Our warehouse customers move full pallets between dock and storage with hand trucks, and can't staff the night shift.
We want to build and sell a driverless pallet truck that makes these floor-level runs by itself.

1. Load: 1,500 kg, with its centre 600 mm in from the end of the pallet where the truck enters.
2. Pallets: 800 × 1,200 and 1,000 × 1,200 mm, entered lengthways. The openings are 100 mm high and open to the floor. On the narrower pallet each is 227 mm wide, beside a 145 mm middle block.
3. Lift: at least 80 mm clear of the floor, within 8 s at full load.
4. Size: no wider than the 800 mm pallet, at most 1,950 mm long, and low enough for a 2,100 mm door. It must turn within a radius of 1,600 mm.
5. Own mass: under 300 kg, since it shares a 2-tonne goods lift with its load and an attendant.
6. Travel: at least 1 m/s with full load on level, dry indoor floors with joints up to 5 mm high.
7. Running time: 6 hours between charges. It must charge unattended at the stations we have chosen: 48 V, with sprung brushes 222 mm (plus) and 178 mm (minus) above the floor.
8. People share the aisles. It must stop for them in both directions, have a stop within reach on either side, and satisfy ISO 3691-4.
9. Anyone trained must be able to take over and drive it on foot, without tools.
10. Volume: 300 a year. Works cost at most €9,000 each, and all tooling together at most €60,000.
11. We are a steel fabricator with a small machine shop. We can't pay for large moulding tools, and final assembly is two fitters with hand tools and a hoist.

The designer's answer:

**Where 1,500 kg goes**

A counterbalanced truck is out. Even with its wheels at the pallet's end and all its mass 800 mm behind them, it would need 1,500 × 600 / 800 = 1,125 kg, against the 300 allowed. So the forks carry their own wheels under the load.

With the forks raised, the load stands 961 mm behind the drive wheel and the fork rollers 1,170 mm. The rollers take 1,500 × 961 / 1,170 = 1,232 kg, or 616 kg each. With about 30 kg of truck each, that is close to the 700 kg rating of a 74 × 93 mm polyurethane roller. The lowered fork's top, at 85 mm, leaves little room for a bigger one.

**One wheel that drives and steers**

Two fixed wheels driven at different speeds would save the steering. But their axle line would lie parallel to that of the fork rollers, so the truck could turn only by dragging tyres. One wheel that drives and turns ±90° avoids this. Two sprung casters, 560 mm apart, steady the body. They rise 15 mm and droop 5 mm.

Rolling resistance at 2% of 1,760 kg is 345 N, or 40 N m at the 230 mm wheel. A 900 W servo motor gives 2.9 N m. Two spur stages, 18:104 and 17:82, make 27.9 to 1, so about 75 N m reaches the wheel after losses. A single stage from an 18-tooth pinion would need a gear of some 500 teeth. The gear case is milled from aluminium plate, because a casting die would take too much of the tooling money for 300 a year. The motor screws into blind holes from its own side, so it comes off with the oil left in.

**Steering, and a tiller that stays still**

With up to 520 kg on a 75 mm tyre, turning on the spot takes about 5.1 kN × 0.7 × 19 mm = 68 N m. The 200 W gear motor gives 23 N m, and 18:90 teeth raise that to 115 N m before losses. The drive unit hangs on two taper roller bearings 30210. Its leads pass through the spindle's 32 mm bore, with slack for the twist.

A tiller fixed to the drive unit would be simple, but it would swing through people's space at every automatic turn. So the tiller stands on its own bearings 95 mm ahead of the wheel, and steers through an angle sensor. A gas spring stands it upright, where the truck brakes. Hand driving works only between 15° and 68° of tilt. A pin in a slot of the top plate ends the tiller's swivel at 50° to either side. At 90° a grip of the upright tiller would come within about 10 mm of the mast and could pinch a hand; at 50° about 110 mm stays free. The controller turns the wheel 1.8° for each degree of swivel, so it still reaches 90°.

**One ram lifts both ends**

The forks must rise level. A ram under the heel plus separate lifts at the rollers would need synchronising. Instead, one ram lifts the fork frame 120 mm off the drive frame. Short links hold a crank on each fork, each crank pushes a rod, and the rod swings its roller arm down. The rod's length fits both ends of the stroke to within 0.1 mm, so the forks are level there.

The ram lifts load and fork frame, 1,590 kg × 9.81 = 15.6 kN. On a 50 mm bore that is 79 bar. As the load comes on, 15 mm up, the levers of crank and arm raise the tips 37.5 / 169 × 150 / 33.5 = 0.99 times as fast as the heel, so it is 79 there too. A ball screw for this force would need its own reduction gear and holding brake. A bought 0.8 kW power pack has check, relief and lowering valves built in, which suits the cost aim. It relieves at 95 bar, which leaves 16 for friction. A pressure switch forbids driving above 85, so once the load is up, friction may hold no more than 6 in the ram.

The rods work hardest with the forks down. With the truck's own share a roller then carries 6.1 kN, and 6.1 × 150 / 33 = 28 kN. The 25.4 mm S355 bar sees 28,000 / 243 = 115 MPa at its 17.6 mm thread relief. A plain bar over the 767 mm between pins would buckle at about 72 kN; the necks take something off that. A turnbuckle with opposite threads levels each fork, at about 1 mm of roller height for a twelfth of a turn.

The ram pushes through a ball seat that floats sideways. Four track rollers between steel rails take the load fore and aft, and plastic pads on their stubs take it sideways.

**Forks from bent plate**

Each blade is 160 × 60 mm, bent from 4.76 mm S355. Its top stands at 85 mm lowered and 205 mm raised. At 1,150 mm long it stays inside a 1,200 mm pallet. A 6.35 mm heel plate closes the blades, and a sole plate boxes their roots. I estimate 120 MPa there at full load, and 186 at the sharpest corner, still to be tested. Laser cutting, bending and welding suit this shop. Bores that must line up are finished after welding.

**Covers and the tooling money**

Injection tools for the hood and the two pods would break the tooling limit by themselves. They are vacuum formed in ABS, trimmed on a router and painted, which asks for draft on every wall and openings cut afterwards. Moulding is kept for small pieces that need ribs and hollow shapes: the tiller head's halves, throttles, end button and stop-button guards.

**Seeing, stopping and charging**

A lidar on the mast navigates over loads up to 1,700 mm high, pallet included. A safety scanner looks through a 44 mm slot between bumper and hood. Forks first, the truck is held to 0.3 m/s, and a sensor in each fork tip stops it. The spring-applied brake gives 8 × 27.9 = 223 N m at the wheel, or 1.9 kN. That is 1.1 m/s², so the truck stops from full speed in 0.7 m plus reaction time.

The 48 V, 40 Ah battery stands in the left pod, and computer and safety relay in the right. Two copper contacts on the face meet the brushes, and a relay keeps them dead away from the charger. The fork sensors' cables hang in a loop at the heel that takes up the stroke.

**Building it with two fitters**

The welded drive frame stays open on top. Motor drives, relays and power pack go in first. The drive unit, built on the bench, comes up from below, and the tested cylinder drops into the deck. The fork frame slides on from behind, and its front rails are then set to the rollers. Rods, arms and casters follow, then the top plate with tiller and mast, the pod panels, and the covers. For service the pods and the hood come off with screws. The top plate lifts off with tiller and mast to open the deck.

**Check against the brief**

1. Load: met on calculation for a centred load only. Each roller has 700 − 646 = 54 kg in hand, less than a tenth, and a load 54 × 420 / 1,500 = 15 mm off centre uses that up. Rollers with a higher rating, or two in tandem, must replace them. Fork stress is to be tested, and the fatigue life of the welds worked out.
2. Pallets: met. There is 15 mm above the lowered forks, but only 9.5 mm outside each on the narrow pallet. The tapered tips help it in.
3. Lift: the height is met, 105 mm clear. 120 mm at 22 mm/s takes 5.5 s, but whether the full load starts to rise below the relief pressure, and then settles below the 85 bar at which the truck may drive, is to be tested.
4. Size: met. It is 750 mm wide over the screw heads, 1,737 long over the contacts and 1,900 high. The turning radius is 1,454 mm with forks down, the worse case.
5. Mass: met. The specified mass is 260 kg, from my sum of the parts.
6. Travel: the speed is met on calculation, 1.24 m/s. The joints are to be tested. At speed the truck rolls over a 5 mm edge, but it can't start with the laden fork rollers against one: that takes about 7 kN, and the drive wheel gives 1.7 at its peak. The controls then back it off and take the edge with a run; how long a run, and whether 0.3 m/s is enough forks first, is to be tested. The lowest point of the lowered forks clears the floor by 9 mm.
7. Running time: 1,920 Wh / 260 W = 7.4 h, met with a new battery if the average draw holds; to be tested. Below 81% of its capacity it misses the 6 hours, so its life at this duty has to be worked out. Charging contacts: met, at 222 and 178 mm.
8. People: each pod has a stop button within reach, but its guard stands 4 mm above it and must be lowered, so that a flat palm can press it. Stopping for people in both directions and ISO 3691-4 are missed until two more weak spots are cured, and are then to be tested. The scanner's bay is 50 mm square, and most safety-rated scanners are larger, so the type must be settled before release and the bay enlarged to suit it, which may lengthen the nose. The tip sensors are single beams and don't cover the space between the forks. Safety-rated scanners must together watch the full width behind the truck; their places, with a clear view past the roller arms and under a raised pallet, and past heel and blades when the forks are down, have to be worked out, and they add cost.
9. Hand driving: met without tools, by key switch, tiller and throttle. At the tiller's stops about 110 mm stays free between grip and mast. At 68° of tilt the grip is about 340 mm ahead of the face; if a trial shows that this doesn't keep the driver's heels clear, the tiller must be longer.
10. Cost and tooling: not costed. Formed covers, a milled gear case, one ram and a bought power pack serve them. Parts, hours and tools must be priced before release, and a trial build timed to show whether two fitters manage 300 a year.
11. Shop: met, except for the gears: whether the machine shop can cut them has to be settled, or they must be bought. The large pieces need no injection tools, and the heavy units are built on the bench and hoisted in.

The model that follows lacks the stronger rollers, the lower stop guards, the larger scanner bay and the scanners for the space behind the truck. It can't be released until these are settled, and the run at an edge has passed its trial.

design.py (build123d, millimetres) builds the pieces and their assembly, and ends with product, the parts list, where each made piece names the folder of its shop programs. Its other words: bodies: what moves as one, the first standing still; joins: how the copies of a body hold; joints: a tree, each at 0 in the pose drawn; stops: copies that meet at the end of a range; loops: pins that close a linkage; couples: gears, screws, belts and cables; followers: pushed along until they touch; rolls: how it runs on the floor; springs: their two ends; cables: drawn only; order: each copy with the way it comes from, and how far; show: about six seconds of the product at work; along: threaded on before the wire is fixed; carries: the load of its use; yearly: how many are made in a year; spec: the ratings, loads, sizes and flows of such a product; drives: what moves each axis; tools: tool points with their payload; tolerances: datums, sizes and fits that matter, by piece. Part 1 of 6:

FILE: design.py
"""Driverless pallet truck for 1500 kg: x across the face, y toward the fork tips. It stands with its forks raised."""
import functools
import math

from build123d import *


# Sheet and plate in stock
T15, T2, T3, T5, T6, T8, T10, T13, T19 = 1.52, 1.9, 3.04, 4.76, 6.35, 7.94, 9.53, 12.7, 19.05
PLAY = 0.04  # off the diameter of a pin that turns in a bush
PLATING = 0.02  # more off a pin that is zinc plated in the barrel
GRIP = 0.012  # on the diameter of a seat for a turning inner ring, m5
SEAT = 0.02  # off the diameter of a seat for an outer ring, M7
SHRINK = 0.04  # off the bore of a gear that is shrunk on its shaft
LEAD_IN = 0.5  # chamfer at the mouth of a seat
MOULD_DRAFT, SHUT_OFF = 1, 3  # on a moulding's walls, and where cavity and core shut on each other
SIDES = (1, -1)  # right, left

# Hood, face and bumper
FACE_Y, HOOD_REAR, HOOD_HALF, HOOD_CORNER, WALL = -220, 190, 233, 36, 3
HOOD_LOW, HOOD_CREASE, HOOD_TOP, HOOD_BEVEL = 132, 646, 679, 30
HOOD_DRAFT = 1.1  # on sides and top
HOOD_SLOT, HOOD_NOTCH, HOOD_NOTCH_Y = 52, 90, 78  # half widths round the tiller and the mast
HOOD_PASS = (-10, 508, 572)  # front, bottom and top of the cable openings behind the pods
HOOD_FRONT_SCREWS = [(s * 148, 159) for s in SIDES]
HOOD_TOP_SCREWS = [(s * 160, 128) for s in SIDES]
PANEL_W, PANEL_H, PANEL_Z, PANEL_R, ACRYLIC = 330, 262, 492, 48, 3
PANEL_SCREWS = [(s * 146, PANEL_Z + t * 108) for s in SIDES for t in SIDES]
EYE_X, EYE_Z, EYE_R, EYE_STROKE, EYE_LEG = 98, 531, 39, 14, 26
EYE_OPENING = (104, 84, 541)  # width, height and middle of the hood's openings behind the eyes
CONTACT_BLOCK, BLOCK_Z, BLOCK_PLAY, STRAP_Y = (130, 64), 200, 1, FACE_Y + WALL
BLOCK_FACE, BLOCK_SCREWS = STRAP_Y - T6, [(s * 57, BLOCK_Z + t * 24) for s in SIDES for t in SIDES]
CONTACT, CONTACTS_Z = (96, 14), (BLOCK_Z + 22, BLOCK_Z - 22)  # charging contacts: plus, minus
STUD_X, STUD_SPIGOT, STUD_COLLAR, STUD_L = 40, 8, (10, 2), 30  # their M6 studs
CONTACT_STUDS = [(s * STUD_X, z) for s in SIDES for z in CONTACTS_Z]
PUCK = (105, -33)
PUCK_COUPLER = (108, 165)  # in the top plate
BUMPER_LOW, BUMPER_TOP, BUMPER_HALF, BUMPER_CORNER, BUMPER_REAR = 37, 88, 236, 48, -84
BUMPER_BOLTS = [(s * 205, y) for s in SIDES for y in (-128, -100)]
SCANNER_Y, SCANNER, SHELF_TOP = -183, 50, 48
SCANNER_SCREWS = [(s * 18, SCANNER_Y) for s in SIDES]
DOCK_Z, DOCK_EYE = 62, (22, 18)
DOCK_SCREWS = [(s * 12, -212.5) for s in SIDES]

# Pods
POD_IN, POD_EDGE, POD_OUT, POD_DRAFT = 243, 342, 372, 1.5
POD_FRONT, POD_REAR, POD_LOW, POD_TOP = -149, 288, 50, 594
POD_SIDE = (-128, 280, 64, 566)  # the flat outer face: front, rear, bottom, top
RECESS_FROM, RECESS_DEPTH, RECESS_LOW, RECESS_HIGH = -30, 13, 126, 502
VENT = (30, 6)
VENTS = [(x, 375 + 12 * k) for x in (267.5, 307.5) for k in range(9)]
VOICE, VOICE_DEPTH, VOICE_SCREWS = (-288, 423), 22, [(s * 29.5, t * 20) for s in SIDES for t in SIDES]  # behind the left vents
OPTION, OPTION_SCREWS = (289, 232), [(s * 29.5, t * 20) for s in SIDES for t in SIDES]  # in the right pod's front: they shut the holes for an optional unit
POD_SCREWS_Y = (-50, 262)
POD_REAR_SCREW = (290, 530)
CASTER_NOTCH = (-42, 122, 357)  # in the pod's floor: front, rear, outer end
STOP_BUTTON, GUARD, GUARD_H, GUARD_NOTCH = (296, 0), 46, 33, (24, 10)  # the notch, wide and from, lets finger and thumb reset the button
CHARGE_SOCKET, ISOLATOR, SWITCH_NOTCH = (296, 200), (296, 112), (88, 224, 320)  # they stand up through a notch in the left pod's roof: front, rear, outer end

# Drive frame
BASE_Z, BASE_FRONT, BASE_REAR, BASE_BRIDGE, SWING_R = 100, -140, 275, 190, 157
BASE_TOP = BASE_Z + T10
SIDE_X = 170  # middle of the side plates, crank plates and the push rods' front ends
SIDE_IN, SIDE_OUT = SIDE_X - T8 / 2, SIDE_X + T8 / 2
FRAME_FRONT, FRAME_REAR = -150, 185
DECK_Z, DECK_REAR, RIB_H, RIBS_Y = 415, 290, 80, (158, 280)
DECK_TOP = DECK_Z + T13
TOP_Z = 666
TOP_UNDER = TOP_Z - T10
TOP_LUG, TOP_LUGS_Y = (19.05, 40), (-120, 20, 150)
TOP_BOLTS = [(s * (SIDE_OUT + TOP_LUG[0] / 2), y) for s in SIDES for y in TOP_LUGS_Y]
PASS_Y, PASS_Z, PASS_D = 32, 540, 56  # cable way from the frame into the pods
TIE = (175, 540)
PACK_WINDOW = ((116, 505), (96, 152))  # the power pack comes out through the left side plate
REAR_GUARD, REAR_GUARD_SCREWS = (228, 479), (565, 615)  # half width and lower edge; heights of its screws
DECK_PASS, DECK_PASS_D = [(-141, 186), (100, 188)], 40  # for the hose, and for cables
RISER, RISER_D = (139, -165), 26  # the cables of the low sensors rise here

# Forks
FORK_TOP, STROKE, FORK_X, FORK_W, FORK_H, FORK_BEND = 205, 120, 210, 160, 60, 9
HEEL_Y, FORK_L, TIP_L, TIP_HALF, TIP_H = 361, 1150, 140, 52, 37
HEEL_FRONT, TIP_Y, WEB_Z = HEEL_Y - T6, HEEL_Y + FORK_L, FORK_TOP - T5
BLADE_END = TIP_Y - TIP_L
FORK_WINDOW, FORK_SLOT = (116, 116, 1247), (52, 24, 1118)  # width, length, middle
HEEL_HALF, HEEL_TOP, HEEL_FLAT, HEEL_SHOULDER = 322, 700, 150, 595
HEEL_HOLES = [(s * 250, 176) for s in SIDES]  # inside the blades: the heel is held by them while its edges are broken
CHEEK_IN, CHEEK_OUT, CHEEK_FRONT = FORK_X - T8 / 2, FORK_X + T8 / 2, 197
FORK_LOW = FORK_TOP - FORK_H
SOLE_Y, SOLE_TOP, SOLE_HALF, STIFFENER_H = (280, 540), FORK_LOW + T6, FORK_W / 2 - 2 * T5, 25.4
LUG_OUT, LUG_TAIL = FORK_X - FORK_W / 2, 470  # a crank's lug lies against its blade's inner flange
CAP_TOP, CAP_FLAT, CAP_HALF = 655, 172, 214
BRIDGE_LOW, RAM_Y, RAM_TOP, BRIDGE_GAP = 598, 229, 620, 38
GUIDE_Y, GUIDES_Z, RAIL, RAIL_Z = 300, (280, 468), (19.05, 25.4), (268, 597)
GUIDE_GAP, GUIDE_SHOULDER, GUIDE_END, GUIDE_PAD, GUIDE_SPIGOT = 52.2, 2.5, 26.5, 3.2, 9
SHIM, GUIDE_SHIMS = 1, 2  # none to four under each pad fit one welded frame to the other
RAILS_Y, RAIL_BOLTS_Z = [GUIDE_Y + t * (GUIDE_GAP + RAIL[0]) / 2 for t in SIDES], [290 + 95 * k for k in range(4)]
SWITCH_Y, SWITCHES_Z = 225, (300, 392)
PALLET_SENSOR_Z, TIP_SENSOR_Z, TIP_SENSOR_X = 175, 184, 11  # the first looks at the pallet's middle block
SENSOR_SUNK = 1.5  # behind the steel that meets the pallet
BLADE_CLIPS_Y, FORK_CABLE = (570, 800, 1030, 1130, 1330), 3
LOOP_X, LOOP_CLIPS_Z, LOOP_LOW, RISE_X, RISE_CLIPS_Z = 92, (450, 350), 270, 46, (290, 450)  # the forks' cables rise on the heel, and hang in a loop
RIB_PASS, RIB_PASS_D = (LOOP_X, 379), 26
ENTRY_Y, ENTRY_Z, ENTRY_D, ENTRY_W = 1415, 148, 36, 40

# Lift linkage, as (y, z)
ROLLER_D, ROLLER_W, ARM_L, PIVOT = 74, 93, 150, (1070, 149)
ARM_LEVER, ARM_LEAN, ARM_GAP, PIVOT_D, PIVOT_SEAT, PIVOT_BOSS, PIVOT_EYE, ROD_EYE = 34, 12, 108, 25, 28, 33, 20, 16.5
ARM_DROP = math.degrees(math.asin((PIVOT[1] - ROLLER_D / 2) / ARM_L))
CRANK, CRANK_ARM, CRANK_LEVER, CRANK_LEAN, LINK_TOP = (322, 217), 175, 44.1, 17, (152, 250)
CRANK_SWING = math.degrees(math.asin(STROKE / 2 / CRANK_ARM))
CLEVIS_W, CLEVIS_H, CLEVIS_SLOT, CLEVIS_L, ROD_D = 44.45, 28.575, 54, 84, 25.4
ROD_HEAD, ROD_HEAD_BAR, ROD_HEAD_NOSE, ROD_HEAD_EYE = 28.575, 69.85, 36, 10  # thickness and width of its bar, width at the rod, reach of the full thickness
LINK_SPAN, CLEVIS_GAP, CRANK_BOSS = 35.6, 28.8, (30, 25.4)  # over a pair of links; between the ears of a clevis; across and long
LINK_BOSS = 15  # the links float 2.3 each way on it
TURNBUCKLE_AT, TURNBUCKLE_L, TURNBUCKLE_FLATS = 287, 64, 28.575  # from the clevis pin to its middle: behind the sole plate, where spanners reach it from below
THREAD_OUT, THREAD_IN, ROD_THREAD, ROD_PITCH = 18, 24, 20, 1.5  # of a rod's thread: for lock nut and adjustment, and inside the turnbuckle


def polar(centre, radius, degrees):
    return centre[0] + radius * math.cos(math.radians(degrees)), centre[1] + radius * math.sin(math.radians(degrees))


def ring_of(count, radius, first=0, centre=(0, 0)):
    return [polar(centre, radius, first + 360 * k / count) for k in range(count)]


ROLLER = polar(PIVOT, ARM_L, -ARM_DROP)
ROD_PIN = polar(PIVOT, ARM_LEVER, 90 - ARM_DROP + ARM_LEAN)
ARM_TIE = polar(PIVOT, 62, -ARM_DROP)
LINK_LOW = polar(CRANK, CRANK_ARM, 180 + CRANK_SWING)
CLEVIS_PIN = polar(CRANK, CRANK_LEVER, CRANK_SWING - CRANK_LEAN - 90)
ROD_L = math.hypot(math.dist(CLEVIS_PIN, ROD_PIN), FORK_X - SIDE_X)
ROD_SKEW = math.degrees(math.asin((FORK_X - SIDE_X) / ROD_L))  # the rod runs out to the middle of its fork, so that both arm plates share its force
ROD_HEAD_L = ROD_HEAD_BAR - ROD_HEAD / 2
ROD_SEAT = ROD_L - ROD_HEAD_L / math.cos(math.radians(ROD_SKEW))
ROD_BODY_L = round(ROD_SEAT - TURNBUCKLE_AT - TURNBUCKLE_L / 2 - THREAD_OUT, 1)
CLEVIS_ROD_L = TURNBUCKLE_AT - TURNBUCKLE_L / 2 - THREAD_OUT - CLEVIS_L

# Cylinder and power pack
BORE, BARREL_D, BARREL_L, CAP_D, RAM_D, PISTON_H, BARREL_Z = 50, 63.5, 150, 74, 34.925, 30, 285
SPIGOT, BARREL_THREAD, GLAND, GLAND_TOP, WIPER_Z, NECK_D = 58, 62, (35, 39, 30), 41, 33, 56
BALL_SEAT_H, RAM_STEM, RAM_FLOAT = 9.3, 16, 0.5
SEAL_LEAD = (20, 4)  # degrees and length, at both mouths of the barrel
BARREL_FLATS, BASE_FLATS, RAM_FLATS = (60, 26, 46), (65, -13, -3), (30, 10)  # across them, from and to; on the ram, their length
PISTON_HOLES = [(s * 15, 0) for s in SIDES]  # for a face spanner
CYLINDER_BOLTS = ring_of(4, 46, 45)
PACK_Y, PACK_Z = 116, 482
PACK_BOLTS = [(s * 18, PACK_Y) for s in SIDES]
RELIEF_BAR, OVERLOAD_BAR = 95, 85

# Traction gearing: 18 to 104 and 17 to 82 teeth, 27.9 to 1
WHEEL_D, WHEEL_W = 230, 75
STAGE_1, STAGE_2, STEER_STAGE = (1.5, 18, 104), (2, 17, 82), (2.5, 18, 90)  # module, pinion, gear
BACKLASH, LIGHTENING = 0.1, 24  # the gears are lightened by drilled holes
AXLE_Z = WHEEL_D / 2
LAY_Z = AXLE_Z + STAGE_2[0] * sum(STAGE_2[1:]) / 2
MOTOR_Z = LAY_Z + STAGE_1[0] * sum(STAGE_1[1:]) / 2
BOSS_X, CASE_X, FLOOR_X, SPLIT_X, COVER_RIM_X, COVER_X, CASE_TOP = 34, 42, 58, 101, 110, 121, 372
CASE_OUTSIDE = [((0, AXLE_Z), 97.5), ((0, LAY_Z), 93), ((45, CASE_TOP - 12), 12), ((-45, CASE_TOP - 12), 12), ((0, LAY_Z), 93)]
CASE_INSIDE = [((0, AXLE_Z), 86.5), ((0, LAY_Z), 82), ((28, 333), 16), ((-28, 333), 16), ((0, LAY_Z), 82)]
COVER_SPINE = [((0, AXLE_Z), 36), ((0, LAY_Z), 36)]
COVER_SCREWS = [(0, AXLE_Z - 92), (0, 360.5), *[(s * y, z) for s in SIDES for y, z in (polar((0, AXLE_Z), 92, -42), polar((0, AXLE_Z), 92, 3), polar((0, LAY_Z), 87.5, 8), (58, 316))]]
COVER_DOWELS = [polar((0, AXLE_Z), 92, -20), (-46, 350)]
DOWEL_LINE = math.degrees(math.atan2(COVER_DOWELS[1][1] - COVER_DOWELS[0][1], COVER_DOWELS[1][0] - COVER_DOWELS[0][0]))
OIL_PLUGS = [(0, 280), (58, 150), (0, 44)]  # filler, level, drain
LAY_CAP, LAY_BOSS, LAY_BOSS_X = (28, 4), 40, 40  # a sealing cap behind the lay shaft; diameter and face of its boss
MOTOR_SCREWS, MOTOR_FLANGE_T = ring_of(4, 45, 45, (0, MOTOR_Z)), 10  # 80 mm servo flange
WHEEL_PILOT, WHEEL_FLANGE, WHEEL_WEB, WHEEL_BOLTS = 40, (75, 12), (-9, 1), ring_of(6, 30, 30)
MOTOR_L, BRAKE_L, BRAKE_SCREWS = 132, 43, ring_of(3, 45, 90)
CASE_BOLTS = [(x, s * y) for x, y in ((53, 30), (92, 36)) for s in SIDES]

# Steering
STEER_GEAR_H, STEER_RANGE, STEER_STOP_R = 22, 90, 79.5
STEER_GEAR_TOP = CASE_TOP + STEER_GEAR_H
STEER_MOTOR_ANGLE = -48
STEER_MOTOR = polar((0, 0), STEER_STAGE[0] * sum(STEER_STAGE[1:]) / 2, STEER_MOTOR_ANGLE)
STEER_MOTOR_SCREWS, STEER_GEARBOX_D, STEER_PILOT, STEER_SHAFT_D = ring_of(4, 31), 70, 52, 16  # 70 mm planetary gearbox
STEER_FACE, STEER_HUB_TOP, MOUNT_D, MOUNT_FLOOR, MOUNT_FLANGE, MOUNT_BOLTS = 412, 407, 80, 6, 8, ring_of(4, 48, 60)
STEER_STOPS = [polar((0, 0), STEER_STOP_R, 90 + s * 104) for s in SIDES]
SPINDLE_SCREWS, HOUSING_BOLTS = ring_of(4, 38, 45), ring_of(6, 62, 45)
TAPER_T, TAPER_CUP, TAPER_LOW, TAPER_HIGH = 21.75, 17, 411, 472  # bearing 30210; the lower cone's back, the upper cup's back
SEAL_RING_T, HOUSING_D, NIPPLE_Z, NIPPLE_WAY = 0.4, 104, 455, polar((0, 0), 1, 255)

# Casters
CASTER, CASTER_TRAIL, CASTER_D, CASTER_HUB, CASTER_CROWN = (280, 40), 30, 70, 45, 85
CASTER_DROOP, CASTER_TRAVEL = 5, 15  # below and above a level floor
CASTER_SCREWS, CASTER_FLANGE, CASTER_FLANGES_T = ring_of(3, 34, 0), 80, (4, 7)  # the guide's flange, and the housing's
CASTER_SPRING = (42, 4.5, 48, 64)  # outside, wire, fitted and free length
CASTER_BUSH, CASTER_BORE, CASTER_SPIGOT, CASTER_STEM_TOP, CASTER_SEAT_H, THRUST_WASHER = (30, 34, 20), 44, 24, 195, 4.5, 1.5

# Tiller
TILLER_Y, COLLAR_D, COLLAR_Z, COLLAR_TOP, TILLER_SWIVEL, TILLER_TILT = -95, 100, 680, 728, 50, 80  # the swivel leaves room for a hand between grip and mast
COLLAR_SEAM = 714
BRACKET_TOP, ARM_W, ARM_TOP, NECK, NECK_WALL = 815, 63.5, 966, 41.275, 3.175
BRACKET_Z = COLLAR_TOP + T6
TILT_Z = BRACKET_Z + 28
ARM_BACK = NECK / 2 + T3
ARM_STOP = polar((TILLER_Y, TILT_Z), math.hypot(40, 28), 180 + math.degrees(math.atan2(28, 40)) - TILLER_TILT)  # the corner that lands on the bracket
ARM_FRONT_TOP = (TILLER_Y - 27, ARM_TOP)
ARM_COVER, ARM_SCREWS_ALONG = (13, 169), (44, 160)
GAS_LOW, GAS_HIGH, GAS_EYE = (TILLER_Y - 28, BRACKET_Z + 9), (TILLER_Y + 2, TILT_Z + 160), 6
COLLAR_SCREWS = [(s * 18, t * 14) for s in SIDES for t in SIDES]
TILLER_HOUSING_Z, TILLER_HOUSING_SCREWS, TILLER_STOP_R, TILLER_STOP_D = 600, ring_of(4, 47, 45), 33, 12
TILT_SWITCH, TILT_SWITCH_X, TILT_SWITCH_SCREW, TILT_GAP = (18, 9, 6), 19, -5.5, 1.2  # one under each cam
DRIVE_TILT, CAM_HUB = (15, 68), 11  # between these angles the cams cover their switches
READER_SCREWS = [polar((0, 0), 34.5, 180 + s * 14) for s in SIDES]
NECK_Z, HEAD_LOW, NECK_TOP, HEAD_TOP, HEAD_DEPTH, HEAD_BOLT_Z = 938, 1035, 1100, 1320, 56, 1085
GRIP_D, GRIP_END, THROTTLE_Z, THROTTLE_TURN = 32, 62, 1270, 35
THROTTLE_PIN_X, HUB_PIN_X = 46, 18.5
GRIP_TUBE, GRIP_TUBE_X, GRIP_PEG_X, GRIP_RIB_X, GRIP_SLOT = (15.875, 1.6), (24, 82), 72, 79, 4
GRIP_LINE = [(20, 1060, 0), (173, 1143, 48), (188, 1244, 26), (GRIP_END - 8, THROTTLE_Z + 1, 0)]  # x, z, bend radius
HEAD_SCREWS = [(s * x, z) for s in SIDES for x, z in ((110, 1109), (181, 1196), (120, 1258), (18, 1205))]
HEAD_COLUMN = [(26, HEAD_LOW, 8), (33, 1060, 40), (36, NECK_TOP, 60), (28, HEAD_TOP, 8)]  # half width, z, radius
HEAD_WALL, HEAD_ROUND, KNOB_WALL, GUARD_WALL = 3, 7, 2.5, 2
RIB_ROOT = 0.8  # radius at the foot of ribs and bosses; between walls it is half the wall
HEAD_RIBS = (NECK_TOP - 3, THROTTLE_Z - 12, THROTTLE_Z + 24, 1308.5)
HORN_Z, LIFT_BUTTONS = 1165, [(s * 11, 1234) for s in SIDES]
BELLY_TOP, BELLY_TRAVEL, BELLY_FOOT_Z, BELLY_SEAT_Z = 1362, 4, 1307, 1291
BELLY_STEM, BELLY_PIN_Z, BELLY_GUIDE_TOP = 13, HEAD_TOP - HEAD_WALL - 1.5, 1350

# Mast
MAST_Y, MAST_D, MAST_WALL, MAST_TOP = 140, 48.3, 3.2, 1762
MAST_HOLE, PLATFORM_HOLE = 20, 36  # for cables
MAST_BOLTS = [(s * 37, MAST_Y + t * 32) for s in SIDES for t in SIDES]
AERIALS, AERIAL_TOP = [(s * 60, 112) for s in SIDES], 815
BOX_Y, BOX_Z, BOX_BACK, BOX_FACE = (-20, 325), (1418, 1635), -41, (66, 54)  # the face's x at the bottom and at the top
SCREEN_Y, SCREEN_UP, SCREEN, SCREEN_BEZEL, SCREEN_CUTOUT = 156, 124, (156, 88), (192, 126), (170, 108)  # 7 inch touch screen
SCREEN_SCREWS = [(s * 90.5, t * 48) for s in SIDES for t in SIDES]
SCREEN_BUTTONS = [(s * 134, t * 55) for s in SIDES for t in (1, 0, -1)]  # the first is the key switch, the second resets the stop circuit
LID_SCREWS = [(y, z) for y in (BOX_Y[0] + 25, BOX_Y[1] - 25) for z in (BOX_Z[0] + 14, BOX_Z[1] - 14)]
PLATFORM_HALF, PLATFORM_Y, PLATFORM_TOP, CAMERA_TILT = 88, (58, 220), 1831, 30
PILLARS = [(s * 72, MAST_Y) for s in SIDES]
LIDAR_D, LIDAR_TOP, LIDAR_BASE, LIDAR_Z = 88, 1900, 106, MAST_TOP + T3 + 12
LIDAR_SCREWS = [(0, MAST_Y + 44), *[(s * 42, MAST_Y - 36) for s in SIDES]]

# Electrical gear: middle (y, z) and size (along y, along z, height)
PANEL_X, PANEL_FRONT, PANEL_TOP = 247, -122, 580
PANEL_PROP = (-60, 240, 593)  # from, to, top: it bears the pod's roof beside the stop button
SHELF_Y, SHELF_OUT, SHELF_Z = (78, 234), 330, 590.5  # the left panel's shelf for isolator and charge socket
STOP_SOCKET = (80, 560)  # in the left panel
PANEL_BOLTS = [(228, y) for y in (-62, 150, 250)]
COMPUTER, CONVERTER, SAFETY_RELAY = ((170, 310), (180, 140, 56)), ((-40, 285), (120, 110, 38)), ((205, 450), (110, 80, 60))
TRACTION_DRIVE, STEER_DRIVE = ((-63, 560), (120, 150, 46)), ((125, 610), (100, 70, 36))
CONTACTOR, FUSE = ((140, 612), (70, 56, 58)), ((42, 618), (84, 36, 28))
CHARGE_RELAY, PRECHARGE = ((-90, 456), (70, 44, 44)), ((-15, 456), (60, 44, 30))
FUSE_BLOCK = ((250, 420), (136, 40, 34))  # its long side stands upright, behind the battery
LEFT_UNITS, FRAME_UNIT_BASE = (TRACTION_DRIVE, CONTACTOR, FUSE, CHARGE_RELAY, PRECHARGE), 6
CONTROL_BOARD, FACE_BOARD = ((15, 440), (168, 100)), ((0, 540), (310, 110))
CONTROL_BOARD_HOLES = [(s * 78, t * 44) for s in SIDES for t in SIDES]
FACE_BOARD_HOLES = [(x, t * 47) for x in (-148, 0, 148) for t in SIDES]
CONTROL_PLUGS = [(14 * k - 63, t * 41) for t in SIDES for k in range(10)]
FACE_PLUG = (30, -20)
BOARD_T, STANDOFF, FACE_BRACKET_Y = 1.6, 10, -192
FACE_BRACKET_SCREWS = [(-136, z) for z in (500, 530)]
FAN, FAN_SCREWS = (294, 425), [(s * 25, t * 25) for s in SIDES for t in SIDES]
LINK_SCREWS = [(s * 20, HOOD_FRONT_SCREWS[0][1]) for s in SIDES]
BATTERY, BATTERY_Y, TRAY_TOP = (100, 310, 290), 68, 214
TRAY_X, TRAY_Y = PANEL_X + T3 + 52, (-112, 248)
BATTERY_SCREWS = [(s * 30, BATTERY_Y + t * 168) for s in SIDES for t in SIDES]
TRAY_SCREWS = [(0, TRAY_Y[0] + 26), (0, TRAY_Y[1] - 26)]

# Standard parts
PITCH = {3: 0.5, 4: 0.7, 5: 0.8, 6: 1, 8: 1.25, 10: 1.5, 12: 1.75}
CAP_HEAD = {3: (5.5, 2.5), 4: (7, 3), 5: (8.5, 4), 6: (10, 5), 8: (13, 6), 10: (16, 8), 12: (18, 10)}  # ISO 4762: diameter, key
BUTTON_HEAD = {3: (5.7, 1.65, 2), 4: (7.6, 2.2, 2.5), 5: (9.5, 2.75, 3), 6: (10.5, 3.3, 4), 8: (14, 4.4, 5)}  # ISO 7380: diameter, height, key
CIRCLIP = {  # DIN 471: groove, thickness, width, lug, plier hole, gap, grams
    8: (7.6, 0.8, 1.5, 3.2, 1.2, 1.8, 0.24), 10: (9.6, 1, 1.8, 3.3, 1.5, 2.4, 0.43), 12: (11.5, 1, 1.8, 3.3, 1.7, 3.3, 0.5), 14: (13.4, 1, 2.1, 3.5, 1.7, 3.3, 0.65),
    16: (15.2, 1, 2.2, 3.7, 1.7, 3.3, 0.76), 20: (19, 1.2, 2.6, 4, 2, 3.6, 1.3), 25: (23.9, 1.2, 3, 4.4, 2, 4.2, 1.84), 30: (28.6, 1.5, 3.5, 5, 2, 4.2, 3.16)}
CLINCH = {4: (5.4, 7.9), 5: (6.4, 8.7)}  # self-clinching nuts: hole, body
BEARINGS = {6005: (25, 47, 12), 6204: (20, 47, 14), 6206: (30, 62, 16), "NJ205": (25, 52, 15), "NJ206": (30, 62, 16), "LR5204": (20, 52, 20.6)}
X, Y, Z = Vector(1, 0, 0), Vector(0, 1, 0), Vector(0, 0, 1)
FROM_BASE = (Align.CENTER, Align.CENTER, Align.MIN)
CUT = Mode.SUBTRACT


# ---------------------------------------------------------------- sketches and features that many pieces use
def facing(point, way, across=None):
    """A place whose z points that way."""
    return Plane(tuple(point), x_dir=across or (Y if abs(Vector(way).X) > 0.9 else X), z_dir=way).location


def outline(plane, corners):
    """A polygon; a corner's third number is its radius."""
    with BuildSketch(plane) as sketch:
        Polygon(*[c[:2] for c in corners], align=None)
        for corner in corners:
            if len(corner) > 2 and corner[2]:
                fillet(sketch.vertices().sort_by_distance((*corner[:2], 0))[0], corner[2])
    with BuildSketch(plane) as upright:
        add(sketch.sketch_local)
    return upright.sketch


def both_sides(corners):
    """The corners of a symmetric outline from those of its right half."""
    return [*corners, *[(-c[0], *c[1:]) for c in corners[::-1]]]


def strip(plane, points, thickness, radius):
    """The section of bent sheet: the points run along one face, and the metal lies to their left."""
    ways = [(Vector(b) - Vector(a)).normalized() for a, b in zip(points, points[1:])]
    near, far = [], []
    for point, before, after in zip(points, ways[:1] + ways, ways + ways[-1:]):
        other, turn = Vector(point) + Z.cross(before + after) * (thickness / (1 + before.dot(after))), before.cross(after).Z
        near.append((*point, (radius + thickness * (turn > 0)) * (abs(turn) > 1e-6)))
        far.append((other.X, other.Y, (radius + thickness * (turn < 0)) * (abs(turn) > 1e-6)))
    return outline(plane, near + far[::-1])


def hull(plane, circles):
    """A taut outline round circles (centre, radius) that follow each other anticlockwise."""
    pairs = list(zip(circles, circles[1:] + circles[:1]))
    out = [math.degrees(math.atan2(b[1] - a[1], b[0] - a[0]) - math.acos((r - s) / math.dist(a, b))) for (a, r), (b, s) in pairs]
    with BuildSketch(plane) as sketch:
        with BuildLine():
            for ((a, r), (b, s)), before, after in zip(pairs, out[-1:] + out, out):
                ThreePointArc(*[polar(a, r, before + f * ((after - before) % 360)) for f in (0, 0.5, 1)])
                Line(polar(a, r, after), polar(b, s, after))
        make_face()
    return sketch.sketch


def section(*corners):
    """The half section of a turned piece: (diameter, z) round its outline; a third number chamfers that corner."""
    spots, points = [Vector(c[0] / 2, c[1]) for c in corners], []
    for k, corner in enumerate(corners):
        ends = (spots[k - 1], spots[(k + 1) % len(spots)])
        points += [spots[k] + (end - spots[k]).normalized() * corner[2] for end in ends] if len(corner) > 2 else [spots[k]]
    return outline(Plane.XZ, [(p.X, p.Y) for p in points])


def groove(size, z, d=None):
    """The corners of a DIN 471 groove from z up, for a section that runs up the outside."""
    floor, thickness, *_ = CIRCLIP[size]
    return [(d or size, z), (floor, z), (floor, z + thickness + 0.1), (d or size, z + thickness + 0.1)]


def teeth(plane, module, count):
    """An involute spur gear of 20 degrees, with a tooth on +x."""
    pressure = math.radians(20)
    base, tip, root = module * count / 2 * math.cos(pressure), module * (count / 2 + 1), module * (count / 2 - 1.25)
    involute = lambda angle: math.tan(angle) - angle
    half = lambda r: math.degrees((math.pi / 2 - BACKLASH / module) / count + involute(pressure) - involute(math.acos(min(1, base / r))))
    foot = max(base, root)
    with BuildSketch(plane) as sketch:
        with BuildLine():
            for middle in (360 * k / count for k in range(count)):
                for side in SIDES:
                    ThreePointArc(*[polar((0, 0), r, middle + side * half(r)) for r in (foot, 0.6 * foot + 0.4 * tip, tip)])
                    if foot > root:
                        Line(*[polar((0, 0), r, middle + side * half(foot)) for r in (root, foot)])
                Line(*[polar((0, 0), tip, middle + side * half(tip)) for side in SIDES])
                Line(polar((0, 0), root, middle + half(foot)), polar((0, 0), root, middle + 360 / count - half(foot)))
        make_face()
    return sketch.sketch


def block(xs, ys, zs, mode=Mode.ADD):
    with Locations((sum(xs) / 2, sum(ys) / 2, sum(zs) / 2)):
        Box(*(abs(b - a) for a, b in (xs, ys, zs)), mode=mode)


def pegs(d, points, way, length, mode=Mode.ADD):
    with Locations(*[facing(p, way) for p in points]):
        Cylinder(d / 2, length, align=FROM_BASE, mode=mode)


def drill(d, points, way, depth):
    pegs(d, points, way, depth, CUT)


def through(d, plane, spots, reach=2000):
    """Holes right through, square to a plane."""
    drill(d, [plane.from_local_coords((u, v, -reach)) for u, v in spots], plane.z_dir, 2 * reach)


def blind(d, points, way, depth):
    """Drilled holes that end in the drill's point."""
    drill(d, points, way, depth)
    with Locations(*[facing(Vector(p) + Vector(way) * depth, way) for p in points]):
        Cone(d / 2, 0, 0.3 * d, align=FROM_BASE, mode=CUT)


def tap(d, points, way, depth):
    """Blind threads, drilled two pitches deeper."""
    blind(round(d - PITCH[d] + 0.001, 1), points, way, depth + 2 * PITCH[d])
    drill(d, points, way, depth)


def lead_in(d, points, way, size=LEAD_IN):
    """Chamfers the mouths of holes."""
    with Locations(*[facing(p, way) for p in points]):
        Cone(d / 2 + size, d / 2, size, align=FROM_BASE, mode=CUT)


def window(plane, middle, size, radius, reach=2000):
    """An opening with round corners, square to a plane."""
    extrude(pad(plane, middle, size, radius), reach, both=True, mode=CUT)


def pad(plane, middle, size, radius):
    with BuildSketch(plane) as sketch:
        with Locations(middle):
            RectangleRounded(*size, radius)
    return sketch.sketch


def slot(plane, middle, length, width, angle=0):
    with BuildSketch(plane) as sketch:
        with Locations(middle):
            SlotOverall(length, width, rotation=angle)
    return sketch.sketch


def hexagon(plane, across_flats):
    with BuildSketch(plane) as sketch:
        RegularPolygon(across_flats / 2, 6, major_radius=False)
    return sketch.sketch


def level(z):
    return Plane.XY.offset(z)


def across(x):
    return Plane.YZ.offset(x)


def front(y):
    """The plane at y with x and z as its axes; its normal points to the face."""
    return Plane.XZ.offset(-y)


def keyway(width, floor, middle, length):
    """A DIN 6885 keyway in a shaft along z, open toward +x."""
    extrude(slot(across(floor), (0, middle), length, width, 90), 10, mode=CUT)


def wedge(plane, middle, size, depth, radius=0.8, draft=MOULD_DRAFT):
    """A drafted block or pocket that narrows as it leaves a plane."""
    with BuildPart() as piece:
        extrude(pad(plane, middle, size, radius), depth, taper=draft)
    return piece.part


def cones(d, points, way, length, mode=Mode.ADD, draft=0.5):
    """Drafted bosses or cored holes that narrow on their way."""
    with Locations(*[facing(p, way) for p in points]):
        Cone(d / 2, d / 2 - length * math.tan(math.radians(draft)), length, align=FROM_BASE, mode=mode)


def turned(*corners):
    with BuildPart() as piece:
        revolve(section(*corners), Axis.Z)
    return piece.part


def sleeve(bore, outside, length):
    return turned((bore, 0), (outside, 0), (outside, length), (bore, length))


def clipped_pin(size, grip, end=2, coat=0):
    """A pin about its middle, with a circlip groove on each side of what it grips."""
    d, wide = size - PLAY - coat, CIRCLIP[size][1] + 0.1
    half = grip / 2 + wide + end
    return turned((0, -half), (d, -half, 0.5), *groove(size, -grip / 2 - wide, d), *groove(size, grip / 2, d), (d, half, 0.5), (0, half))


def mirrored(piece):
    with BuildPart() as other:
        add(piece)
        mirror(about=Plane.YZ, mode=Mode.REPLACE)
    return other.part


# ---------------------------------------------------------------- hood, face, pods and bumper
HOOD_SLOPE, POD_SLOPE = math.tan(math.radians(HOOD_DRAFT)), math.tan(math.radians(POD_DRAFT))


def hood_roof(x, y):
    """The outside of the hood's top at a place, z outward."""
    return Plane((x, y, HOOD_TOP + (y - FACE_Y - HOOD_BEVEL) * HOOD_SLOPE), x_dir=X, z_dir=(0, -HOOD_SLOPE, 1))


def hood_plan(z, inset, rear):
    half = lambda y: HOOD_HALF + (y - FACE_Y) * HOOD_SLOPE - inset
    return outline(level(z), both_sides([(half(FACE_Y + inset), FACE_Y + inset, HOOD_CORNER - min(inset, WALL + 0.55 * inset)), (half(rear), rear)]))


def hood_body(wall=0, past=0):
    """The hood as a solid; with a wall, the room inside it, which runs past its open rear and bottom."""
    lean, rear, rise = math.atan2(HOOD_BEVEL, HOOD_TOP - HOOD_CREASE), HOOD_REAR + past, 44
    crease = HOOD_CREASE - wall * math.tan(lean / 2)
    with BuildPart() as body:
        loft([hood_plan(HOOD_LOW - past, wall, rear), hood_plan(crease, wall, rear), hood_plan(crease + rise, wall + rise * math.tan(lean), rear)], ruled=True)
        split(bisect_by=hood_roof(0, 0).offset(-wall), keep=Keep.BOTTOM)
        fillet([e for e in body.edges() if e.bounding_box().size.Z < 12 and e.center().Z > crease - 1 and e.center().Y < rear - 1], 12 - wall)
    return body.part


def hood_openings():
    """The sketches of what is cut out of the hood: behind the eyes, round the contact block, in the top, and in the sides."""
    face = [*[pad(front(FACE_Y), (s * EYE_X, EYE_OPENING[2]), EYE_OPENING[:2], 12) for s in SIDES], pad(front(FACE_Y), (0, BLOCK_Z), [v + 2 * BLOCK_PLAY for v in CONTACT_BLOCK], 6)]
    top = [slot(level(HOOD_TOP), (0, TILLER_Y + 150), 300 + 2 * HOOD_SLOT, 2 * HOOD_SLOT, 90), pad(level(HOOD_TOP), (0, HOOD_NOTCH_Y + 70), (2 * HOOD_NOTCH, 140), 12)]
    return face, top, [pad(across(s * HOOD_HALF), (HOOD_PASS[0] + 115, sum(HOOD_PASS[1:]) / 2), (230, HOOD_PASS[2] - HOOD_PASS[1]), 16) for s in SIDES]


def make_hood():
    with BuildPart() as hood:
        add(hood_body())
        add(hood_body(WALL, 5), mode=CUT)
        for opening in sum(hood_openings(), []):
            extrude(opening, 12, both=True, mode=CUT)
        for d, spots in ((4.5, PANEL_SCREWS), (7, HOOD_FRONT_SCREWS)):
            through(d, front(FACE_Y), spots, 8)
        through(7, level(HOOD_TOP), HOOD_TOP_SCREWS, 12)
        through(12.5, level(HOOD_TOP), [PUCK], 12)
    return hood.part


def eye_arch(plane, x, grow=0.0):
    with BuildSketch(plane) as sketch:
        for radius, mode in ((EYE_R + EYE_STROKE / 2 + grow, Mode.ADD), (EYE_R - EYE_STROKE / 2 - grow, CUT)):
            with Locations((x, EYE_Z - 50)):
                SlotCenterToCenter(100, 2 * radius, rotation=90, mode=mode)
        with Locations((x, EYE_Z - EYE_LEG - grow)):
            Rectangle(200, 200, align=(Align.CENTER, Align.MAX), mode=CUT)
    return sketch.sketch


def make_face_panel():
    with BuildPart() as panel:
        extrude(pad(front(FACE_Y), (0, PANEL_Z), (PANEL_W, PANEL_H), PANEL_R), ACRYLIC)
        for side in SIDES:
            extrude(eye_arch(front(FACE_Y), side * EYE_X, 0.1), ACRYLIC, mode=CUT)
        through(5.5, front(FACE_Y), PANEL_SCREWS)
    return panel.part


def make_eye_diffuser():
    with BuildPart() as diffuser:
        extrude(eye_arch(front(FACE_Y), 0), ACRYLIC)
    return diffuser.part


def make_contact_block():
    """The insulator under the charging contacts. It stays on the frame when the hood comes off."""
    with BuildPart() as plate:
        extrude(pad(front(STRAP_Y), (0, BLOCK_Z), CONTACT_BLOCK, 5), T6)
        through(4.5, front(FACE_Y), BLOCK_SCREWS)
        through(6.6, front(FACE_Y), CONTACT_STUDS)
        drill(STUD_COLLAR[0] + 0.5, [(x, BLOCK_FACE, z) for x, z in CONTACT_STUDS], Y, STUD_COLLAR[1] + 0.3)
    return plate.part


def make_charge_contact():
    """The charger's sprung brush lands on it."""
    with BuildPart() as contact:
        extrude(pad(Plane.XY, (0, 0), CONTACT, 3), T3)
        through(STUD_SPIGOT, Plane.XY, [(s * STUD_X, 0) for s in SIDES])
    return contact.part


def make_contact_stud():
    """Brazed flush into a contact. Two nuts hold it in the block, and a third clamps the lead's lug on them, metal to metal."""
    spigot, (collar, long) = STUD_SPIGOT - 0.1, STUD_COLLAR
    return turned((0, -T3), (spigot, -T3), (spigot, 0), (collar, 0), (collar, long, 0.5), (6, long), (6, STUD_L, 0.6), (0, STUD_L))


def pod_wall(which, x, along, side=1):
    """The outside of a pod's front, rear or top wall at a place, z outward."""
    out = (POD_EDGE - x) * POD_SLOPE
    point, normal = {"front": ((POD_FRONT - out, along), (-1, 0)), "rear": ((POD_REAR + out, along), (1, 0)), "top": ((along, POD_TOP + out), (0, 1))}[which]
    return Plane((side * x, *point), x_dir=(1, -side * POD_SLOPE * normal[0], -side * POD_SLOPE * normal[1]), z_dir=(side * POD_SLOPE, *normal))


def pod_ring(x, sides, insets, radii):
    y0, y1, z0, z1 = (v + way * inset for v, inset, way in zip(sides, insets, (1, -1, 1, -1)))
    return outline(across(x), [(*corner, r) for corner, r in zip(((y0, z0), (y1, z0), (y1, z1), (y0, z1)), radii)])


def pod_body(wall=0, past=0):
    """The right pod as a solid; with a wall, the room inside it, which runs past its open side."""
    rim, out, radii = (POD_FRONT, POD_REAR, POD_LOW, POD_TOP), (POD_EDGE - POD_IN + past) * POD_SLOPE, (26, 16, 16, 48)
    bevels = [math.atan2(abs(a - b), POD_OUT - POD_EDGE) for a, b in zip(rim, POD_SIDE)]
    ramp = math.atan2(RECESS_DEPTH + 0.04 * wall, POD_SIDE[1] - RECESS_FROM)
    with BuildPart() as body:
        loft([pod_ring(POD_IN - past, rim, [wall - out] * 4, [r + out - wall for r in radii]),
              pod_ring(POD_EDGE - 0.28 * wall, rim, [wall] * 4, [r - wall for r in radii]),
              pod_ring(POD_OUT - wall, POD_SIDE, [wall * math.tan(math.pi / 4 - b / 2) for b in bevels], [r - 0.5 * wall for r in (12, 10, 10, 22)])], ruled=True)
        fillet([e for e in body.edges() if e.bounding_box().size.X < 0.01 and e.center().X > POD_EDGE - 5], 7 - wall)
        low, high = RECESS_LOW + 21 - 0.29 * wall, RECESS_HIGH - 21 + 0.29 * wall
        for y, floor, fall in ((RECESS_FROM, POD_OUT - wall, ramp), (POD_SIDE[1] - 2.5 - 0.55 * wall, POD_OUT - RECESS_DEPTH - wall + 2, math.radians(38))):  # the recess, and its broken rear edge
            extrude(outline(front(y), [(floor, low, 8 + wall), (floor + 20, low - 32), (floor + 20, high + 32), (floor, high, 8 + wall)]), POD_REAR + 20 - y, dir=(-math.sin(fall), math.cos(fall), 0), mode=CUT)
    return body.part


def caster_notch(side=1):
    return pad(level(POD_LOW), (side * (CASTER_NOTCH[2] - 80), sum(CASTER_NOTCH[:2]) / 2), (160, CASTER_NOTCH[1] - CASTER_NOTCH[0]), 40)


@functools.cache
def pod_shell():
    with BuildPart() as pod:
        add(pod_body())
        add(pod_body(WALL, 5), mode=CUT)
        for vent in VENTS:
            extrude(slot(front(POD_FRONT), vent, *VENT), 8, both=True, mode=CUT)
        extrude(caster_notch(), 14, both=True, mode=CUT)
        through(6, across(POD_OUT), [(y, BASE_Z + T10 / 2) for y in POD_SCREWS_Y], 8)
        through(6, pod_wall("rear", *POD_REAR_SCREW), [(0, 0)], 8)
        through(16.5, pod_wall("top", *STOP_BUTTON), [(0, 0)], 8)
    return pod.part


def make_right_pod():
    with BuildPart() as pod:
        add(pod_shell())
        through(3.4, pod_wall("front", *OPTION), OPTION_SCREWS, 8)
    return pod.part


def switch_notch():
    """Open toward the frame."""
    start, end, outer = SWITCH_NOTCH
    return pad(level(POD_TOP), (60 - outer, (start + end) / 2), (120, end - start), 22)


def make_left_pod():
    with BuildPart() as pod:
        add(mirrored(pod_shell()))
        extrude(switch_notch(), 8, both=True, mode=CUT)
    return pod.part


def guard_cup(wall=0):
    return wedge(Plane((0, 0, GUARD_H), x_dir=X, z_dir=-Z), (0, 0), (GUARD - 2 * wall,) * 2, GUARD_H - wall, 8 - wall, 3)


def make_stop_guard():
    with BuildPart() as guard:
        add(guard_cup())
        add(guard_cup(GUARD_WALL), mode=CUT)
        fillet(guard.edges().filter_by_position(Axis.Z, GUARD_WALL / 2, GUARD_WALL + 0.1), GUARD_WALL / 2)
        through(16.5, Plane.XY, [(0, 0)])
        extrude(outline(front(0), both_sides([(GUARD_NOTCH[0] / 2, GUARD_NOTCH[1], 5), (GUARD_NOTCH[0] / 2 + 1, GUARD_H + 1)])), GUARD, both=True, mode=CUT)
    return guard.part


def bumper_line():
    return both_sides([(-BUMPER_HALF, FACE_Y), (-BUMPER_HALF, BUMPER_REAR)][::-1])


def make_bumper_band():
    with BuildPart() as band:
        extrude(strip(level(BUMPER_LOW), bumper_line(), T3, BUMPER_CORNER - T3), BUMPER_TOP - T3 - BUMPER_LOW)
        window(front(FACE_Y), (0, DOCK_Z), [v + 0.6 for v in DOCK_EYE], 2, 8)
    return band.part


def make_bumper_top():
    with BuildPart() as top:
        extrude(outline(level(BUMPER_TOP - T3), both_sides([(BUMPER_HALF, FACE_Y, BUMPER_CORNER), (BUMPER_HALF, BUMPER_REAR, 3)])), T3)
        through(2 * SWING_R, Plane.XY, [(0, 0)])  # room for the drive unit to turn
        window(Plane.XY, (0, SCANNER_Y + 10), (SCANNER + 2, SCANNER + 22), 3)
        through(9, Plane.XY, BUMPER_BOLTS)
        through(RISER_D, Plane.XY, [RISER])
    return top.part


def make_bumper_spacer():
    return sleeve(9, 19.05, BASE_Z - BUMPER_TOP)


def make_scanner_shelf():
    with BuildPart() as shelf:
        extrude(outline(level(SHELF_TOP - T3), both_sides([(36, FACE_Y + T3), (30, SCANNER_Y + SCANNER / 2, 5)])), T3)
        through(3.4, Plane.XY, SCANNER_SCREWS)
        through(3.4, Plane.XY, DOCK_SCREWS)
    return shelf.part


# ---------------------------------------------------------------- drive frame
def ears(unit):
    """The four fixing holes of an electrical unit, as (y, z)."""
    (y, z), (long, high, _) = unit
    return [(y + s * (long / 2 - 6), z + t * (high / 2 - 6)) for s in SIDES for t in SIDES]

def make_base_plate():
    edge = POD_OUT - WALL
    with BuildPart() as base:
        extrude(outline(level(BASE_Z), both_sides([(POD_EDGE - 4, BASE_FRONT), (edge, -116), (edge, BASE_REAR - 1), (CHEEK_OUT + 4, BASE_REAR - 1, 6), (CHEEK_OUT + 4, BASE_BRIDGE, 6)])), T10)
        through(2 * SWING_R, Plane.XY, [(0, 0)])
        window(Plane.XY, (0, BASE_FRONT), (280, 150), 10)
        for side in SIDES:
            through(CASTER_BORE + 0.2, Plane.XY, [(side * CASTER[0], CASTER[1])])
            through(6, Plane.XY, [(side * (CASTER[0] + x), CASTER[1] + y) for x, y in CASTER_SCREWS])
            through(6, Plane.XY, [(side * x, y) for x, y in PANEL_BOLTS])
            window(Plane.XY, (side * 298, 146), (92, 112), 15)
            window(Plane.XY, (side * 298, -36), (92, 58), 15)
            tap(5, [(side * edge, y, BASE_Z + T10 / 2) for y in POD_SCREWS_Y], -side * X, 11)
        through(6, Plane.XY, [(x - TRAY_X, y) for x, y in TRAY_SCREWS])
        through(8, Plane.XY, BUMPER_BOLTS)
    return base.part


def side_plate(units, opening, switches=()):
    low, high = GUIDES_Z[0] - 24, GUIDES_Z[1] + 24
    with BuildPart() as plate:
        extrude(outline(across(-T8 / 2), [(BASE_FRONT, BASE_TOP), (120, BASE_TOP), (120, 226, 8), (176, 226, 12), (198, low, 12), (GUIDE_Y + 24, low, 23), (GUIDE_Y + 24, high, 20), (276, high, 15),
                                          (266, 470, 8), (FRAME_REAR, 470, 8), (FRAME_REAR, TOP_UNDER), (FRAME_FRONT, TOP_UNDER), (FRAME_FRONT, 140)]), T8)
        window(across(0), (-14, 282), (196, 214), 40)
        window(across(0), *opening)
        through(PASS_D, across(0), [(PASS_Y, PASS_Z)])
        through(30.2, across(0), [LINK_TOP])
        through(20, across(0), [(GUIDE_Y, z) for z in GUIDES_Z])
        through(6, across(0), [TIE])
        through(5, across(0), FACE_BRACKET_SCREWS)
        through(4.5, across(0), [spot for unit in units for spot in ears(unit)])
        tap(4, [(0, FRAME_REAR, z) for z in REAR_GUARD_SCREWS], -Y, 8)
        if switches:
            through(12.5, across(0), switches)
    return plate.part


def make_right_side_plate():
    return side_plate([STEER_DRIVE], ((70, 470), (130, 50), 20), [(SWITCH_Y, z) for z in SWITCHES_Z])


def make_left_side_plate():
    return side_plate(LEFT_UNITS, (*PACK_WINDOW, 4))


def make_rear_guard():
    """It shuts the hood's open back, so that no finger gets between the frame and the rising bridge."""
    half, low = REAR_GUARD
    with BuildPart() as guard:
        extrude(outline(front(FRAME_REAR + T15), both_sides([(half, low, 6), (half, TOP_UNDER, 10)])), T15)
        through(4.5, front(0), [(s * SIDE_X, z) for s in SIDES for z in REAR_GUARD_SCREWS])
    return guard.part


def make_deck():
    with BuildPart() as deck:
        block((-SIDE_IN, SIDE_IN), (FRAME_FRONT - 6, DECK_REAR), (DECK_Z, DECK_TOP))
        through(110.4, Plane.XY, [(0, 0)])
        through(8, Plane.XY, HOUSING_BOLTS)
        through(12, Plane.XY, STEER_STOPS)
        through(MOUNT_D + 1.4, Plane.XY, [STEER_MOTOR])  # the play sets the gears' backlash
        through(6, Plane.XY, [(STEER_MOTOR[0] + x, STEER_MOTOR[1] + y) for x, y in MOUNT_BOLTS])
        through(CAP_D + 0.6, Plane.XY, [(0, RAM_Y)])
        through(8, Plane.XY, [(x, RAM_Y + y) for x, y in CYLINDER_BOLTS])
        through(9, Plane.XY, PACK_BOLTS)
        through(DECK_PASS_D, Plane.XY, DECK_PASS)
        for side in SIDES:
            window(Plane.XY, (side * 120, 70), (50, 130), 20)
    return deck.part


def make_deck_rib():
    with BuildPart() as rib:
        block((-SIDE_IN, SIDE_IN), (0, T8), (DECK_Z - RIB_H, DECK_Z))
        through(RIB_PASS_D, front(0), [RIB_PASS])
    return rib.part


def make_top_lug():
    with BuildPart() as lug:
        Box(*TOP_LUG, T13, align=(Align.CENTER, Align.CENTER, Align.MAX))
        through(8, Plane.XY, [(0, 0)])
    return lug.part


def make_top_plate():
    """It is bolted on, and lifts off with tiller and mast, so that a straight driver reaches the deck."""
    half = TILLER_SWIVEL - math.degrees(0.45 / TILLER_STOP_R)
    with BuildPart() as top:
        extrude(pad(level(TOP_UNDER), (0, (FRAME_FRONT - 6 + FRAME_REAR) / 2), (2 * (SIDE_OUT + TOP_LUG[0]), FRAME_REAR - FRAME_FRONT + 6), 6), T10)
        through(40, Plane.XY, [(0, TILLER_Y), (0, MAST_Y)])
        through(6, Plane.XY, [(x, TILLER_Y + y) for x, y in TILLER_HOUSING_SCREWS])
        through(10, Plane.XY, MAST_BOLTS)
        through(8.5, Plane.XY, TOP_BOLTS)
        through(12.5, Plane.XY, [*AERIALS, PUCK_COUPLER])
        with BuildSketch(level(TOP_UNDER)):  # the tiller's stop pin runs in this slot
            with BuildLine(mode=Mode.PRIVATE) as sweep_line:
                CenterArc((0, TILLER_Y), TILLER_STOP_R, 90 - half, 2 * half)
            SlotArc(sweep_line.line.edge(), TILLER_STOP_D + 1)
        extrude(amount=T10, mode=CUT)
        for side in SIDES:
            window(Plane.XY, (side * 108, -12), (84, 170), 20)
    return top.part


def make_link_boss():
    half = LINK_BOSS / 2
    return turned((18, -half, 0.5), (30, -half, 0.5), (30, half, 0.5), (18, half, 0.5))


HOOD_POST_H = round(hood_roof(*HOOD_TOP_SCREWS[0]).origin.Z - WALL - TOP_Z - 0.1, 1)


def make_hood_post():
    return turned((6, 0), (14, 0, 0.5), (14, HOOD_POST_H, 0.8), (6, HOOD_POST_H))


def make_hood_strap():
    """A frame on its middle carries the contact block, clear of the live studs."""
    half, z, (wide, high) = SIDE_OUT + T6, HOOD_FRONT_SCREWS[0][1], CONTACT_BLOCK
    with BuildPart() as strap:
        extrude(strip(level(z - 12), both_sides([(-half, -125), (-half, STRAP_Y)]), T6, 9), 24)
        extrude(outline(front(STRAP_Y + T6), both_sides([(wide / 2, z), (wide / 2, BLOCK_Z + high / 2 + 8, 8)])), T6)
        window(front(STRAP_Y), (0, BLOCK_Z), (2 * STUD_X + 20, high), 4, 10)
        through(6, front(FACE_Y), HOOD_FRONT_SCREWS, 10)
        through(4, front(FACE_Y), LINK_SCREWS + BLOCK_SCREWS, 10)
    return strap.part


def make_face_bracket():
    half, (_, z), (_, high) = SIDE_OUT + T3, *FACE_BOARD
    with BuildPart() as bracket:
        extrude(strip(level(z - high / 2), both_sides([(-half, -126), (-half, FACE_BRACKET_Y)]), T3, T3), high)
        for side in SIDES:
            window(front(FACE_BRACKET_Y), (side * 74, z), (120, 72), 12, 8)
        through(3, front(FACE_BRACKET_Y), [(x, z + v) for x, v in FACE_BOARD_HOLES], 8)
        through(5.5, across(0), FACE_BRACKET_SCREWS)
    return bracket.part


GUIDE_CLIP = GUIDE_SHOULDER + BEARINGS["LR5204"][2]


def make_guide_stub():
    """From the side plate's outer face, z outward."""
    seat = 20 + GRIP
    return turned((0, -21), (20, -21, 1), (20, -T8 + 1.5), (20 - PLAY, -T8 + 1.52), (20 - PLAY, 0), (30, 0), (30, GUIDE_SHOULDER), (seat, GUIDE_SHOULDER), *groove(20, GUIDE_CLIP, seat),
                  (seat, GUIDE_END, 0.5), (8, GUIDE_END), (8, GUIDE_END - GUIDE_SPIGOT - 1), (0, GUIDE_END - GUIDE_SPIGOT - 3.4))


def make_guide_pad():
    """The cheek that slides past it keeps it in its hole."""
    return turned((0, -GUIDE_PAD), (18, -GUIDE_PAD, 1.2), (18, 0), (8 + 0.09, 0), (8 + 0.09, GUIDE_SPIGOT, 0.5), (0, GUIDE_SPIGOT))
